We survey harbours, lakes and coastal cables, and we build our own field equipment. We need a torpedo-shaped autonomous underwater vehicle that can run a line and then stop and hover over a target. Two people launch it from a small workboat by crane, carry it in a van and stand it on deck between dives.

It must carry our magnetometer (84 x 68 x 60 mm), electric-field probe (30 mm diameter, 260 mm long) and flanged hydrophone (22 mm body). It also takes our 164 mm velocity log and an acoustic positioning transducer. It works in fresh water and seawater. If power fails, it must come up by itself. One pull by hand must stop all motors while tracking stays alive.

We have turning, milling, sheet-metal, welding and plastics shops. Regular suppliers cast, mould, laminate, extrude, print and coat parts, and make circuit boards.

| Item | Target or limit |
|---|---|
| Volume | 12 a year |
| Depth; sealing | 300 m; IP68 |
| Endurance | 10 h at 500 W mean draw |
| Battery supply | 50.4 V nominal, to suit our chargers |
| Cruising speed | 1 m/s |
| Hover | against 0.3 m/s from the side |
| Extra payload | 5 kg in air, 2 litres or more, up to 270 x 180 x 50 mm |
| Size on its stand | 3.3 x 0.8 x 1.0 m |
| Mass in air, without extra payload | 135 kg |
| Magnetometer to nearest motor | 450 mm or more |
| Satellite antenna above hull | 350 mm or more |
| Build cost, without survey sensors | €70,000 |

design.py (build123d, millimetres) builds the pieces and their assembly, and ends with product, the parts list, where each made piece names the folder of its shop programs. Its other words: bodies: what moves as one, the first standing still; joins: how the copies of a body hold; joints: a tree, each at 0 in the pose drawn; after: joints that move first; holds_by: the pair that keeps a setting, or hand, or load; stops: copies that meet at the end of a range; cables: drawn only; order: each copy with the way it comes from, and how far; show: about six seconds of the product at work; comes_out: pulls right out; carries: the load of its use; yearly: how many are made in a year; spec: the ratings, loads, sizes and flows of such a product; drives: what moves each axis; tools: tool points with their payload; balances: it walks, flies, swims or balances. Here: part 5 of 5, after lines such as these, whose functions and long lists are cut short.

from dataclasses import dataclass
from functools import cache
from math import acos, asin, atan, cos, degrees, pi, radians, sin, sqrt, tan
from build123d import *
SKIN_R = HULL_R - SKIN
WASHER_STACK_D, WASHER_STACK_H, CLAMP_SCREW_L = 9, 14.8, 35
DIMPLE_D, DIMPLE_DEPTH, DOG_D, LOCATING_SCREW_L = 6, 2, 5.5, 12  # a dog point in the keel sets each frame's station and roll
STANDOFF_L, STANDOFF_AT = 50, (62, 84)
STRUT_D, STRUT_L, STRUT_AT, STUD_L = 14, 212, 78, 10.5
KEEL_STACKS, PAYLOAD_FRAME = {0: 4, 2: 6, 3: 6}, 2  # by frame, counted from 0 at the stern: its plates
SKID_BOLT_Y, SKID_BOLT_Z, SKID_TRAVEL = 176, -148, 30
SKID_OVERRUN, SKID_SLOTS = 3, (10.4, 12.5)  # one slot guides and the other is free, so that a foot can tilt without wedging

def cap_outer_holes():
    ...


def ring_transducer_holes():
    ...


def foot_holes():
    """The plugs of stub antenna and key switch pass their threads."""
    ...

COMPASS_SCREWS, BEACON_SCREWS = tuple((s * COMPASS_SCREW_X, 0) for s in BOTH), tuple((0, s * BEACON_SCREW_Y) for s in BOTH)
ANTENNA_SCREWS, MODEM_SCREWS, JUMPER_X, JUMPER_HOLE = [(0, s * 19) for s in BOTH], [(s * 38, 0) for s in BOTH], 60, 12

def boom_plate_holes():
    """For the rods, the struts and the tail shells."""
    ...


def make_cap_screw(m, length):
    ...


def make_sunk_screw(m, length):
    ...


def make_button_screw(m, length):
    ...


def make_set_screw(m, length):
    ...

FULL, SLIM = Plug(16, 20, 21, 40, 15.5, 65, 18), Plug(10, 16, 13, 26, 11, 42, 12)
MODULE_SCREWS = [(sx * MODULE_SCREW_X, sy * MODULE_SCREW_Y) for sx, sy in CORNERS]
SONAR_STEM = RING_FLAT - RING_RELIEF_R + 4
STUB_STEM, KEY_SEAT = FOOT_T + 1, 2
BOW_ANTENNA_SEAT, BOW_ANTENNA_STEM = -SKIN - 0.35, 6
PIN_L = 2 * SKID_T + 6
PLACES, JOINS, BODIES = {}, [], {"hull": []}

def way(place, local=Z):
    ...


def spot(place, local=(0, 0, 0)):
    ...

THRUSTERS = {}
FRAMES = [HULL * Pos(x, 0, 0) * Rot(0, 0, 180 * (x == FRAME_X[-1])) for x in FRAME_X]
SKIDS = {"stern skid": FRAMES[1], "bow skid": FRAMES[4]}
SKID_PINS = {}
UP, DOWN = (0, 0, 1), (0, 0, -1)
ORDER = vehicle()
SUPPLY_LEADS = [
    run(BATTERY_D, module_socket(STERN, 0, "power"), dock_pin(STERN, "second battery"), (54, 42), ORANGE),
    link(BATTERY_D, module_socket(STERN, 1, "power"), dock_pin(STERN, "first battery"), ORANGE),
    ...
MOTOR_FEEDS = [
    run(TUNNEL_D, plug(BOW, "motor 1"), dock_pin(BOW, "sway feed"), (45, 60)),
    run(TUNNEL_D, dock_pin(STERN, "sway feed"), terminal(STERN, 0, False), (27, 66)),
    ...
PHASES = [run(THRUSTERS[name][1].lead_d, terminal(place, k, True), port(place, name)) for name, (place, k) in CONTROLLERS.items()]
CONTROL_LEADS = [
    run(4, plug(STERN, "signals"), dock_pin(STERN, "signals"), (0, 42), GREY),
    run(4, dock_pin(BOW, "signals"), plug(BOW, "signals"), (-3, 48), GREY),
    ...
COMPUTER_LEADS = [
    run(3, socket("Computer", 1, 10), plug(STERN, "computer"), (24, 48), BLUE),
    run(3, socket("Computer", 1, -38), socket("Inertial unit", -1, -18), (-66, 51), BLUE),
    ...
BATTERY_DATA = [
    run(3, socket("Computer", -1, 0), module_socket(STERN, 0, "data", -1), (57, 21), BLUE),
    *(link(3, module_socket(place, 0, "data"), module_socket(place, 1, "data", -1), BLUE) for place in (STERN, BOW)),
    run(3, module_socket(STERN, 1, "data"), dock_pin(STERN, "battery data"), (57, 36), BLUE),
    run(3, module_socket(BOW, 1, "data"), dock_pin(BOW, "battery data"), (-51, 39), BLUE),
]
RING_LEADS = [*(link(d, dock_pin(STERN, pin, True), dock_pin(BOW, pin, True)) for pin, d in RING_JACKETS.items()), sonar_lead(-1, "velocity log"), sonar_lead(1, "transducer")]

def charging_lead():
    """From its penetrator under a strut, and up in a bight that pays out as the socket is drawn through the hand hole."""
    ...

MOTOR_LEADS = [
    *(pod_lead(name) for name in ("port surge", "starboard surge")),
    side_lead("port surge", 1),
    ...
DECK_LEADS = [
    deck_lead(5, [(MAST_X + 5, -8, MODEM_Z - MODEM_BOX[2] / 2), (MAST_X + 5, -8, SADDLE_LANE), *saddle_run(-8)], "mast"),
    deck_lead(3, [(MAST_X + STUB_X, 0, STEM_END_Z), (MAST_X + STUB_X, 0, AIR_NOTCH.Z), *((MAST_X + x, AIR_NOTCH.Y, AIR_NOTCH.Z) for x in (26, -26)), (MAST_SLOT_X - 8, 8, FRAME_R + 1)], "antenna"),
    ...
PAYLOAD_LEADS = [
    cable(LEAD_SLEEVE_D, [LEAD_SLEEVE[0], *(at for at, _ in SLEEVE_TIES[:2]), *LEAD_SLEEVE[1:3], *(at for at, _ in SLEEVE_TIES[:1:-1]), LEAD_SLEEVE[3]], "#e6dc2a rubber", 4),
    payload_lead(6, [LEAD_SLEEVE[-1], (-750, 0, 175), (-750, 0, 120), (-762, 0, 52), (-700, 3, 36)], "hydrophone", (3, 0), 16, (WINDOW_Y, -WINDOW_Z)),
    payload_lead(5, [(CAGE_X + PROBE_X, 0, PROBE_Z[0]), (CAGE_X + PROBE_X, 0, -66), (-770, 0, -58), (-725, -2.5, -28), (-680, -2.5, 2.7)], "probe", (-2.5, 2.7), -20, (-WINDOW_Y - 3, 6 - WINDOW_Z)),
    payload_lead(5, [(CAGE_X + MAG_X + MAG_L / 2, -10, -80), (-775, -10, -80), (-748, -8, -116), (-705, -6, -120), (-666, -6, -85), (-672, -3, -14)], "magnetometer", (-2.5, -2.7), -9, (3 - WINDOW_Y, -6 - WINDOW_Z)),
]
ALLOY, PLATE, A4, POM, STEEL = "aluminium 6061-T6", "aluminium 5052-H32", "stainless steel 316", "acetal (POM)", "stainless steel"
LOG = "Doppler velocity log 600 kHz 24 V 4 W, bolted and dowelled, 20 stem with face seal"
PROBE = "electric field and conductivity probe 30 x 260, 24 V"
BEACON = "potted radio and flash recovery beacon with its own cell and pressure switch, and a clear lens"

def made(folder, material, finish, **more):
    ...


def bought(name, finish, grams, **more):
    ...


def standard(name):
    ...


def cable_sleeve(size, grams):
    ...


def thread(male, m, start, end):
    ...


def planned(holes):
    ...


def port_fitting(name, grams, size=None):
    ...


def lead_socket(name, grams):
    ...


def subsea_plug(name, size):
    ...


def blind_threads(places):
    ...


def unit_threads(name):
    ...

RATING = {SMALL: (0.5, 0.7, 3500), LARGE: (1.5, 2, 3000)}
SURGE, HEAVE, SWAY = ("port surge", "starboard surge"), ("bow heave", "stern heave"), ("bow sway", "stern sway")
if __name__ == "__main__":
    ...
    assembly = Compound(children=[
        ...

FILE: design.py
        *[p * make_cap_screw(6, 30) for p in PLACES["Cap screw M6x30"]],  # Cap screw M6x30
        *[p * make_cap_screw(10, 70) for p in PLACES["Cap screw M10x70"]],  # Cap screw M10x70
        *[p * make_sunk_screw(3, 16) for p in PLACES["Sunk screw M3x16"]],  # Sunk screw M3x16
        *[p * make_sunk_screw(4, 10) for p in PLACES["Sunk screw M4x10"]],  # Sunk screw M4x10
        *[p * make_sunk_screw(4, 20) for p in PLACES["Sunk screw M4x20"]],  # Sunk screw M4x20
        *[p * make_sunk_screw(4, 25) for p in PLACES["Sunk screw M4x25"]],  # Sunk screw M4x25
        *[p * make_sunk_screw(4, 50) for p in PLACES["Sunk screw M4x50"]],  # Sunk screw M4x50
        *[p * make_sunk_screw(5, 10) for p in PLACES["Sunk screw M5x10"]],  # Sunk screw M5x10
        *[p * make_sunk_screw(5, 12) for p in PLACES["Sunk screw M5x12"]],  # Sunk screw M5x12
        *[p * make_sunk_screw(5, 20) for p in PLACES["Sunk screw M5x20"]],  # Sunk screw M5x20
        *[p * make_sunk_screw(5, 25) for p in PLACES["Sunk screw M5x25"]],  # Sunk screw M5x25
        *[p * make_sunk_screw(6, 16) for p in PLACES["Sunk screw M6x16"]],  # Sunk screw M6x16
        *[p * make_button_screw(4, 10) for p in PLACES["Button screw M4x10"]],  # Button screw M4x10
        *[p * make_button_screw(10, 20) for p in PLACES["Button screw M10x20"]],  # Button screw M10x20
        *[p * make_set_screw(4, 3) for p in PLACES["Set screw M4x3"]],  # Set screw M4x3
        *[p * make_set_screw(4, 4) for p in PLACES["Set screw M4x4"]],  # Set screw M4x4
    ])

product = {
    "name": "Hovering survey AUV with sensor boom",
    "yearly": 12,
    "pieces": {
        "Pressure tube": made("pressure_tube", ALLOY, "dark grey anodised"),
        "Centre ring": made("centre_ring", ALLOY, "dark grey anodised", threads=planned(ring_transducer_holes())),
        "End cap": made("end_cap", ALLOY, "dark grey anodised", threads=planned(cap_outer_holes())),
        "Upper frame": made("upper_frame", ALLOY, "aluminium"),
        "Lower frame": made("lower_frame", ALLOY, "aluminium"),
        "Upper aft skin": made("upper_aft_skin", "ASA", "#f7d408 paint"),
        "Lower aft skin": made("lower_aft_skin", "ASA", "#f7d408 paint"),
        "Upper fore skin": made("upper_fore_skin", "ASA", "#f7d408 paint"),
        "Lower fore skin": made("lower_fore_skin", "ASA", "#f7d408 paint"),
        "Nose shell": made("nose_shell", "ASA", "#f7d408 paint"),
        "Upper nose shell": made("upper_nose_shell", "ASA", "#f7d408 paint"),
        "Tail shell": made("tail_shell", "ASA", "#f7d408 paint"),
        "Side float": made("side_float", "foam", "#d9c9a0 plastic"),
        "Tail float": made("tail_float", "foam", "#d9c9a0 plastic"),
        "Shoulder float": made("shoulder_float", "foam", "#d9c9a0 plastic"),
        "Trim weight": made("trim_weight", A4, "black paint"),
        "Keel plate": made("keel_plate", A4, "black paint"),
        "Strut": made("strut", ALLOY, "aluminium", threads=[thread(True, 8, (0, 0, -2.5), (0, 0, -STUD_L))]),
        "Stern rib": made("stern_rib", PLATE, "aluminium"),
        "Bow rib": made("bow_rib", ALLOY, "aluminium"),
        "Tunnel spider": made("tunnel_spider", PLATE, "black anodised"),
        "Tail spine": made("tail_spine", PLATE, "black anodised"),
        "Bow heave tunnel": made("bow_heave_tunnel", "PA12", "black plastic"),
        "Bow sway tunnel": made("bow_sway_tunnel", "PA12", "black plastic"),
        "Stern heave tunnel": made("stern_heave_tunnel", "PA12", "black plastic"),
        "Stern sway tunnel": made("stern_sway_tunnel", "PA12", "black plastic"),
        "Small bearing tube": made("small_bearing_tube", ALLOY, "black anodised"),
        "Small rotor base": made("small_rotor_base", ALLOY, "black anodised"),
        "Small shaft": made("small_shaft", A4, "stainless steel"),
        "Large bearing tube": made("large_bearing_tube", ALLOY, "black anodised"),
        "Large rotor base": made("large_rotor_base", ALLOY, "black anodised"),
        "Large shaft": made("large_shaft", A4, "stainless steel"),
        "Small nose cone": made("small_nose_cone", "PA12", "black plastic"),
        "Large nose cone": made("large_nose_cone", ALLOY, "aluminium"),
        "Small tail cone": made("small_tail_cone", "PA12", "grey plastic"),
        "Large tail cone": made("large_tail_cone", "PA12", "#2e2e33 plastic"),
        "Tunnel propeller": made("tunnel_propeller", "PA12", "black plastic"),
        "Right propeller": made("right_propeller", "PA12", "black plastic"),
        "Left propeller": made("left_propeller", "PA12", "black plastic"),
        "Side spider": made("side_spider", PLATE, "black anodised"),
        "Duct": made("duct", "PA12", "#38383d plastic"),
        "Inlet screen": made("inlet_screen", "PA12", "black plastic"),
        "Thruster bracket": made("thruster_bracket", ALLOY, "black anodised"),
        "Bracket shim": made("bracket_shim", A4, "stainless steel"),
        "Bulkhead": made("bulkhead", "HDPE", "white plastic"),
        "Dock bulkhead": made("dock_bulkhead", "HDPE", "white plastic"),
        "Dock plate": made("dock_plate", PLATE, "aluminium"),
        "Battery rail": made("battery_rail", ALLOY, "aluminium"),
        "Tray rail": made("tray_rail", ALLOY, "aluminium"),
        "Power tray": made("power_tray", PLATE, "aluminium"),
        "Control tray": made("control_tray", PLATE, "aluminium"),
        "Power board": made("power_board", "FR4", "green"),
        "Control board": made("control_board", "FR4", "green"),
        "Fairing": made("fairing", "HDPE", "white plastic"),
        "Guard foot": made("guard_foot", A4, "#3a3330 paint"),
        "Guard bar": made("guard_bar", A4, "#3a3330 paint"),
        "Guard hoop": made("guard_hoop", A4, "#3a3330 paint"),
        "Guard top": made("guard_top", A4, "#3a3330 paint"),
        "Mast saddle": made("mast_saddle", POM, "black plastic"),
        "Mast foot": made("mast_foot", ALLOY, "dark grey anodised", threads=planned(foot_holes()[0])),
        "Mast rim": made("mast_rim", A4, "stainless steel"),
        "Mast post": made("mast_post", ALLOY, "black anodised"),
        "Mast head": made("mast_head", "PA12", "#efeadc plastic"),
        "Mast cap": made("mast_cap", "PA12", "#26262b plastic"),
        "Antenna deck": made("antenna_deck", PLATE, "aluminium"),
        "Key carrier": made("key_carrier", "PA12", "#26262b plastic"),
        "Boom plate": made("boom_plate", ALLOY, "black anodised", threads=planned(boom_plate_holes()[1])),
        "Ferrule": made("ferrule", ALLOY, "black anodised"),
        "Boom rod": made("boom_rod", ALLOY, "black anodised"),
        "Cross tie": made("cross_tie", POM, "black plastic"),
        "Cage frame": made("cage_frame", POM, "black plastic"),
        "Cage plate": made("cage_plate", POM, "black plastic"),
        "Cage deck": made("cage_deck", POM, "black plastic"),
        "Probe clamp": made("probe_clamp", POM, "black plastic"),
        "Skid yoke": made("skid_yoke", "HDPE", "black plastic"),
        "Skid foot": made("skid_foot", "HDPE", "black plastic"),
        "Small stator": bought("frameless outrunner stator 30 x 20, 9 teeth, potted, 48 V 250 W", "#a5602a plastic", 80),
        "Small magnet ring": bought("frameless outrunner magnet ring 39 x 34, 12 poles, epoxy coated", "dark grey paint", 85),
        "Large stator": bought("frameless outrunner stator 52 x 24, 9 teeth, potted, 48 V 600 W", "#a5602a plastic", 310),
        "Large magnet ring": bought("frameless outrunner magnet ring 63 x 38, 12 poles, epoxy coated", "dark grey paint", 190),
        "Small bush": bought("flanged polymer plain bearing 6 x 8 x 8, for use under water", "grey plastic", 0.4, material=POM),
        "Large bush": bought("flanged polymer plain bearing 8 x 10 x 10, for use under water", "grey plastic", 0.6, material=POM),
        "Small collar": bought("shaft collar DIN 705 A 6 x 12 x 8, A4", STEEL, 5, material=A4, threads=[thread(False, 4, (3, 0, 0), (6, 0, 0))]),
        "Large collar": bought("shaft collar DIN 705 A 8 x 16 x 8, A4", STEEL, 9, material=A4, threads=[thread(False, 4, (4, 0, 0), (8, 0, 0))]),
        "O-ring": bought("O-ring 247.24 x 3.53 NBR 70, ISO 3601 size 273", "black rubber", 10, material="rubber NBR"),
        "Connector": port_fitting("subsea bulkhead connector with long neck, 3 pins 20 A", 62, FULL),
        "Sensor socket": port_fitting("subsea bulkhead connector with long neck, 6 pins 24 V 2 A", 62, FULL),
        "Charging socket": lead_socket("in-line subsea socket, 2 pins 20 A", 20),
        "Charging penetrator": port_fitting("potted cable penetrator for an 8 lead", 40),
        "Twin clip": bought("twin spring clip for tubes of 14 and 15.5", "black plastic", 3, material="PA6", flexible=True),
        "Pod connector": lead_socket("in-line subsea connector, 3 male pins 20 A", 14),
        "Pod plug": subsea_plug("moulded subsea plug, 3 female contacts 20 A", FULL),
        "Coax socket": port_fitting("coaxial subsea bulkhead connector, 50 ohm to 3 GHz", 45, SLIM),
        "Mast socket": port_fitting("miniature subsea bulkhead connector, 4 pins 12 V 1 A", 45, SLIM),
        "Key socket": port_fitting("miniature subsea bulkhead connector, 2 pins 12 V 1 A", 45, SLIM),
        "Motor plug": subsea_plug("moulded subsea plug, 3 pins 20 A", FULL),
        "Sensor plug": subsea_plug("moulded subsea plug, 6 pins", FULL),
        "Sensor dummy plug": subsea_plug("subsea dummy plug, 6 pins", FULL),
        "Charging dummy plug": subsea_plug("subsea dummy plug, 2 pins", FULL),
        "Coax plug": subsea_plug("moulded coaxial subsea plug, 50 ohm", SLIM),
        "Mast plug": subsea_plug("moulded miniature subsea plug, 4 pins", SLIM),
        "Key plug": subsea_plug("moulded miniature subsea plug, 2 pins", SLIM),
        "Power switch": port_fitting("pressure-proof rotary switch with detents, 75 V 5 A", 85),
        "Depth sensor": port_fitting("pressure sensor 40 bar 5 V", 40),
        "Vacuum port": port_fitting("vacuum test port with sealed plug", 60),
        "Relief valve": port_fitting("pressure relief valve 0.7 bar", 48),
        "Blanking plug": port_fitting("blanking plug", 40),
        "Anode": bought("zinc disc anode 44 x 12", "zinc", 110, material="zinc"),
        "Thermal pad": bought("thermal pad 52 x 64 x 1", "blue rubber", 8),
        "Motor controller": bought("sensorless brushless motor controller, reversible, 100 V 20 A, with over-voltage limit", "blue anodised", 85),
        "Chassis standoff": bought("hexagon standoff M5 x 50, male and female", STEEL, 28, material=A4, threads=[thread(True, 5, (0, 0, 0), (0, 0, -8)), thread(False, 5, (0, 0, STANDOFF_L), (0, 0, STANDOFF_L - 13))]),
        "Battery module": bought("lithium-ion battery module 14S5P 21700 with cells of 5.8 Ah, 50.4 V 29 Ah, with 25 A fuse, thermistors and a protection board that reports on CAN", "#2f6fb0 plastic", 6600, threads=[thread(False, 5, (x, y, 0), (x, y, 10)) for x, y in MODULE_SCREWS]),
        "Contactor": bought("sealed DC contactor 100 A with precharge circuit, 12 V coil", "black plastic", 220, threads=unit_threads("Contactor")),
        "Main fuse": bought("fuse 60 A 80 V in its holder", "red plastic", 70, threads=unit_threads("Main fuse")),
        "Junction block": bought("two-pole battery junction block 100 A with two fused 5 A taps behind a switch loop, and a fused charge input with blocking diode", "grey plastic", 150, threads=unit_threads("Junction block")),
        "Computer": bought("fanless navigation computer 12 V 20 W with radio card, CAN and payload ports", "black anodised", 620, threads=unit_threads("Computer")),
        "Converter 12 V": bought("isolated DC converter 36-75 V to 12 V 60 W", "aluminium", 170, threads=unit_threads("Converter 12 V")),
        "Converter 24 V": bought("isolated DC converter 36-75 V to 24 V 100 W", "aluminium", 190, threads=unit_threads("Converter 24 V")),
        "Inertial unit": bought("inertial navigation unit 12 V 2 W", "orange anodised", 140, threads=unit_threads("Inertial unit")),
        "Leak probe": bought("leak probe 5 V", "red plastic", 3),
        "Dock plug": bought("floating blind-mate drawer connector, plug: power contacts 40 A, signal contacts, one 50 ohm coaxial", "grey plastic", 110),
        "Dock socket": bought("floating blind-mate drawer connector, socket: power contacts 40 A, signal contacts, one 50 ohm coaxial", "grey plastic", 110),
        "Guide pin": bought("locating pin 10 x 40 with cone tip and M5 thread", STEEL, 18, material=A4, threads=[thread(False, 5, (0, 0, 0), (0, 0, 10))]),
        "Transducer": bought("acoustic modem and USBL transponder 24 V 8 W, M24 x 1.5 stem with face seal", "#9a9088 plastic", 190, threads=[thread(True, 24, (0, 0, 0), (0, 0, -SONAR_STEM))]),
        # One unit, drawn as its housing and its potted face; probe and beacon likewise
        "Log housing": bought(LOG, "aluminium", 750),
        "Log face": bought(LOG, "black plastic", 750),
        "Stub antenna": bought("pressure-proof stub antenna with M16 x 1.5 bulkhead base", "black plastic", 35, threads=[thread(True, 16, (0, 0, 0), (0, 0, -STUB_STEM))]),
        "Short antenna": bought("pressure-proof 2.4 GHz stub antenna with M12 x 1 panel base and side lead", "black plastic", 20, threads=[thread(True, 12, (0, 0, BOW_ANTENNA_STEM), (0, 0, BOW_ANTENNA_SEAT))]),
        "Key switch": bought("potted reed switch 60 V 1 A with key pocket, duplex stainless steel housing, M16 x 1.5 base", STEEL, 22, material="stainless steel 430", threads=[thread(True, 16, (0, 0, 0), (0, 0, -STUB_STEM))]),
        "Lifting ring": bought("lifting ring M10, forged 17-4 PH stainless steel, 300 kg upright, 150 kg from the side", STEEL, 70, material=A4, threads=[thread(True, 10, (0, 0, 0), (0, 0, -11))]),
        "Satellite antenna": bought("potted GNSS antenna 5 V", "white plastic", 95, threads=blind_threads(ANTENNA_SCREWS)),
        "Radio modem": bought("potted radio modem with antenna, GNSS receiver and a port for the compass, 12 V 3 W", "black plastic", 150, threads=blind_threads(MODEM_SCREWS)),
        "Compass": bought("potted tilt-compensated compass 12 V 0.5 W", "black plastic", 28, threads=blind_threads(COMPASS_SCREWS)),
        "Recovery beacon": bought(BEACON, "orange plastic", 120, threads=blind_threads(BEACON_SCREWS)),
        "Beacon lens": bought(BEACON, "clear", 5),
        "Tailed mast tie": bought("cable tie 4.8 x 600", "black plastic", 4, material="PA6"),
        "Mast tie": bought("cable tie 4.8 x 530", "black plastic", 4, material="PA6"),
        "Sensor tie": bought("cable tie 4.8 x 300", "white plastic", 2, material="PA6"),
        "Lead tie": bought("cable tie 4.8 x 160", "black plastic", 1, material="PA6"),
        "Bundle tie": bought("cable tie 4.8 x 120", "black plastic", 0.5, material="PA6"),
        "Skid pin": bought("ball lock pin 8 x 50, A4", STEEL, 32, material=A4),
        "Small lead sleeve": cable_sleeve("4.5 x 17, slit", 0.3),
        "Large lead sleeve": cable_sleeve("7 x 18.5, slit", 0.6),
        "Frame sleeve": cable_sleeve("7 x 40, slit", 1.3),
        "Boom sleeve": bought("slit rubber cable bush 13 x 36 x 17", "black rubber", 19, material="rubber CR"),
        "Hand hole bung": bought("closed grommet for a 90 hole in a 3 panel", "#f7d408 rubber", 45, material="rubber EPDM"),
        "Hydrophone": bought("hydrophone with preamplifier 24 V, flange mount", "#2b2b30 plastic", 130),
        "Probe body": bought(PROBE, "#9a7455 plastic", 260),
        "Probe tip": bought(PROBE, "black plastic", 45),
        "Magnetometer": bought("potted three-axis fluxgate magnetometer 24 V 1 W", "#3b3b3f plastic", 480),
        "Spacer sleeve": bought("spacer sleeve 10.5 x 14 x 7, A4", STEEL, 4, material=A4),
        "Grommet": bought("push-in grommet for a 12 hole in a 3 panel", "black rubber", 1, material="rubber EPDM"),
        "Magnet key": bought("neodymium magnet 14 x 4, epoxy coated", "grey paint", 4, material="neodymium magnet"),
        "Board standoff": {"bought": "STANDOFF M3x8"},
        "Insert M4": standard("INSERT M4x8"),
        "Insert M5": standard("INSERT M5x8"),
        "Dowel": standard("ISO2338 4x10"),
        "Weight stud": standard("ROD M6x80"),
        "Keel stud": standard("ROD M6x50"),
        "Locating screw": bought("set screw with dog point ISO 4028 M8 x 12, A4", STEEL, 4, material=A4, threads=[thread(True, 8, (0, 0, 0), (0, 0, DIMPLE_DEPTH - LOCATING_SCREW_L))]),
        "Clamp screw": bought("socket screw M4 x 35 with a locking patch and twelve captive conical spring washers in series, A4 hard rolled", STEEL, 9, material=A4, threads=[thread(True, 4, (0, 0, 0), (0, 0, WASHER_STACK_H - CLAMP_SCREW_L))]),
        "Washer M4": bought("large washer ISO 7093 M4, 4.3 x 12 x 1, A4", STEEL, 0.8, material=A4),
        "Washer M6": standard("ISO7089 M6"),
        "Washer M10": standard("ISO7089 M10"),
        "Nut M6": standard("ISO4032 M6"),
        "Lock nut M6": standard("ISO7040 M6"),
        "Lock nut M10": standard("ISO7040 M10"),
        "Antenna nut": bought("panel nut M12 x 1, 16 x 4", "black plastic", 1, material="PA6", threads=[thread(False, 12, (0, 0, 0), (0, 0, 4))]),
        "Cap screw M3x6": standard("ISO4762 M3x6"),
        "Cap screw M3x10": standard("ISO4762 M3x10"),
        "Cap screw M3x16": standard("ISO4762 M3x16"),
        "Cap screw M3x22": standard("ISO4762 M3x22"),
        "Cap screw M4x8": standard("ISO4762 M4x8"),
        "Cap screw M4x10": standard("ISO4762 M4x10"),
        "Cap screw M4x12": standard("ISO4762 M4x12"),
        "Cap screw M4x16": standard("ISO4762 M4x16"),
        "Cap screw M4x22": standard("ISO4762 M4x22"),
        "Cap screw M4x25": standard("ISO4762 M4x25"),
        "Cap screw M5x12": standard("ISO4762 M5x12"),
        "Cap screw M5x20": standard("ISO4762 M5x20"),
        "Cap screw M5x50": standard("ISO4762 M5x50"),
        "Cap screw M6x20": standard("ISO4762 M6x20"),
        "Cap screw M6x30": standard("ISO4762 M6x30"),
        "Cap screw M10x70": standard("ISO4762 M10x70"),
        "Sunk screw M3x16": standard("ISO10642 M3x16"),
        "Sunk screw M4x10": standard("ISO10642 M4x10"),
        "Sunk screw M4x20": standard("ISO10642 M4x20"),
        "Sunk screw M4x25": standard("ISO10642 M4x25"),
        "Sunk screw M4x50": standard("ISO10642 M4x50"),
        "Sunk screw M5x10": standard("ISO10642 M5x10"),
        "Sunk screw M5x12": standard("ISO10642 M5x12"),
        "Sunk screw M5x20": standard("ISO10642 M5x20"),
        "Sunk screw M5x25": standard("ISO10642 M5x25"),
        "Sunk screw M6x16": standard("ISO10642 M6x16"),
        "Button screw M4x10": standard("ISO7380 M4x10"),
        "Button screw M10x20": standard("ISO7380 M10x20"),
        "Set screw M4x3": standard("ISO4026 M4x3"),
        "Set screw M4x4": standard("ISO4026 M4x4"),
    },
    "bodies": BODIES,
    # Masked in anodising: the anodes' seats, all threads, countersinks and dimples, the seats of screw heads, and three bores that no water reaches: those of the
    #   rotor bases, the dowel and the velocity log's stem. Every other face is coated, and pilots, seal lands, grooves, bush bores and bonded seats are cut to allow for it.
    # Wet screws go in with zinc paste, so that caps, tubes, ring, frames, struts, ribs and boom are each under 1 ohm from an anode.
    #   The clamp screws have a locking patch; only rotors and chassis take a threadlocker, of a kind that spares plastics.
    "joins": JOINS,

    "joints": [
        *({"name": name, "type": "hinge", "on": "hull", "moves": name, "at": spot(place), "axis": way(place)} for name, (place, _, _) in THRUSTERS.items()),
        *({"name": name, "type": "slide", "on": "hull", "moves": name, "at": spot(place, (0, 0, SKID_BOLT_Z)), "axis": list(DOWN), "range": [-SKID_OVERRUN, SKID_TRAVEL], "after": {f"{name} pin {n}": PIN_L + 4 for n in (1, 2)}, "holds_by": [f"Skid pin-{2 * k}", f"Skid yoke-{k}"]} for k, (name, place) in enumerate(SKIDS.items(), 1)),
        *({"name": name, "type": "slide", "on": foot, "moves": name, "at": spot(place), "axis": way(place), "range": [0, PIN_L + 4], "comes_out": True} for name, (foot, place) in SKID_PINS.items()),
    ],
    "stops": [{"joint": name, "at": at, "between": [f"Cap screw M10x70-{2 * k}", f"Skid yoke-{k}"]} for k, name in enumerate(SKIDS, 1) for at in (-SKID_OVERRUN, SKID_TRAVEL)],
    "drives": [{"joint": name, "by": motor, "rated": RATING[t][0], "peak": RATING[t][1], "speed": 6 * RATING[t][2], "brake": False} for name, (_, t, motor) in THRUSTERS.items()],
    # The payload is 5 kg in air. It hangs under the third frame, near the centre of buoyancy, in place of that frame's keel plates: on their studs and two M8 threads, in a room
    #   of 300 x 200 x 55. It takes the stern cap's spare socket. The sixteen keel plates weigh 6.3 kg in water, and come off weight for weight: 2.9 kg for fresh water, and the
    #   other 3.4 for a payload of 5 kg in 1.6 litres or more. In seawater they make up for any payload of 5 kg. The reserve stays about 1.2 kg; up to five nose plates level it.
    "tools": [{"on": f"Lower frame-{PAYLOAD_FRAME + 1}", "at": spot(FRAMES[PAYLOAD_FRAME], (0, 0, -SKIN_R)), "payload_kg": 5}],
    "carries": [{"on": [f"Lower frame-{PAYLOAD_FRAME + 1}"], "newtons": 49}, {"on": ["Cage deck-1"], "newtons": 49}],
    "balances": True,
    # Rails. 50.4 V (58.8 V full), 44 A at most: four fused modules, junction block, 60 A fuse, contactor, power board.
    #   24 V 4 A and 12 V 5 A: the two converters, on fused taps of the junction block ahead of the contactor.
    #   The charging socket (15 A, dead until a charger is on it) is on a lead from the bow cap, clipped under the hand hole.
    #   5 V 0.2 A: the control board's regulator.
    # Motors. Each has a 100 V 20 A controller on an end cap (surge 12 A, tunnels 5 A at peak), fed with power and speed signal from its own fused
    #   outlet of the power board (MOTOR_FEEDS); its phases pass a bulkhead connector, and a side thruster's a second connector at its pod
    #   (PHASES, MOTOR_LEADS). None has a brake or an encoder.
    #   Above 62 V the controllers stop braking and let the propellers coast; the power board clamps spikes under 97 V.
    # Stop. The key switch lies in series with the contactor's coil, which the control board drives (CONTROL_LEADS). Without the magnet key
    #   the motors have no power, while computer, radio and transducer stay on.
    # On and off. The power switch on the bow cap feeds both converters (SUPPLY_LEADS). The recovery beacon has its own cell and no lead.
    # Sensors. Depth sensor and the leak probes at both ends of each tube: inputs of the control board (CONTROL_LEADS). Inertial unit, velocity log, transducer,
    #   radio modem with compass, stub antennas (coaxial), hydrophone, probe and magnetometer: ports of the computer, which pass them 12 or 24 V (COMPUTER_LEADS,
    #   DECK_LEADS, PAYLOAD_LEADS). Each battery module reports charge, current and cell temperatures to the computer (BATTERY_DATA).
    # What goes from one chassis to the other passes the drawer connectors and RING_LEADS.
    # A cable is drawn as one round jacket for all its cores, and ends on a board at the place of its plug
    "cables": [*SUPPLY_LEADS, *MOTOR_FEEDS, *PHASES, *MOTOR_LEADS, *CONTROL_LEADS, *COMPUTER_LEADS, *BATTERY_DATA, *RING_LEADS, *DECK_LEADS, *PAYLOAD_LEADS, charging_lead()],
    "order": ORDER,
    "show": [
        {"move": dict.fromkeys(HEAVE, -1080), "seconds": 1.2, "steady": True},
        {"move": {SURGE[0]: 1440, SURGE[1]: -1440}, "seconds": 1.6, "steady": True},
        {"move": {SWAY[0]: -1080, SWAY[1]: -1080, SURGE[0]: 2520, SURGE[1]: -360}, "seconds": 1.2, "steady": True},
        {"move": {SWAY[0]: -2160, SWAY[1]: 0, **dict.fromkeys(HEAVE, -1440)}, "seconds": 1, "steady": True},
        {"move": dict.fromkeys(HEAVE, -360), "seconds": 1, "steady": True},
    ],
    # 500 W is the mean draw, at which the battery lasts its 10 h; a mission turns home with a tenth left.
    "spec": {"grams": 120000, "volts": 50.4, "watts": 500, "run_hours": 10, "ip": 68},
}
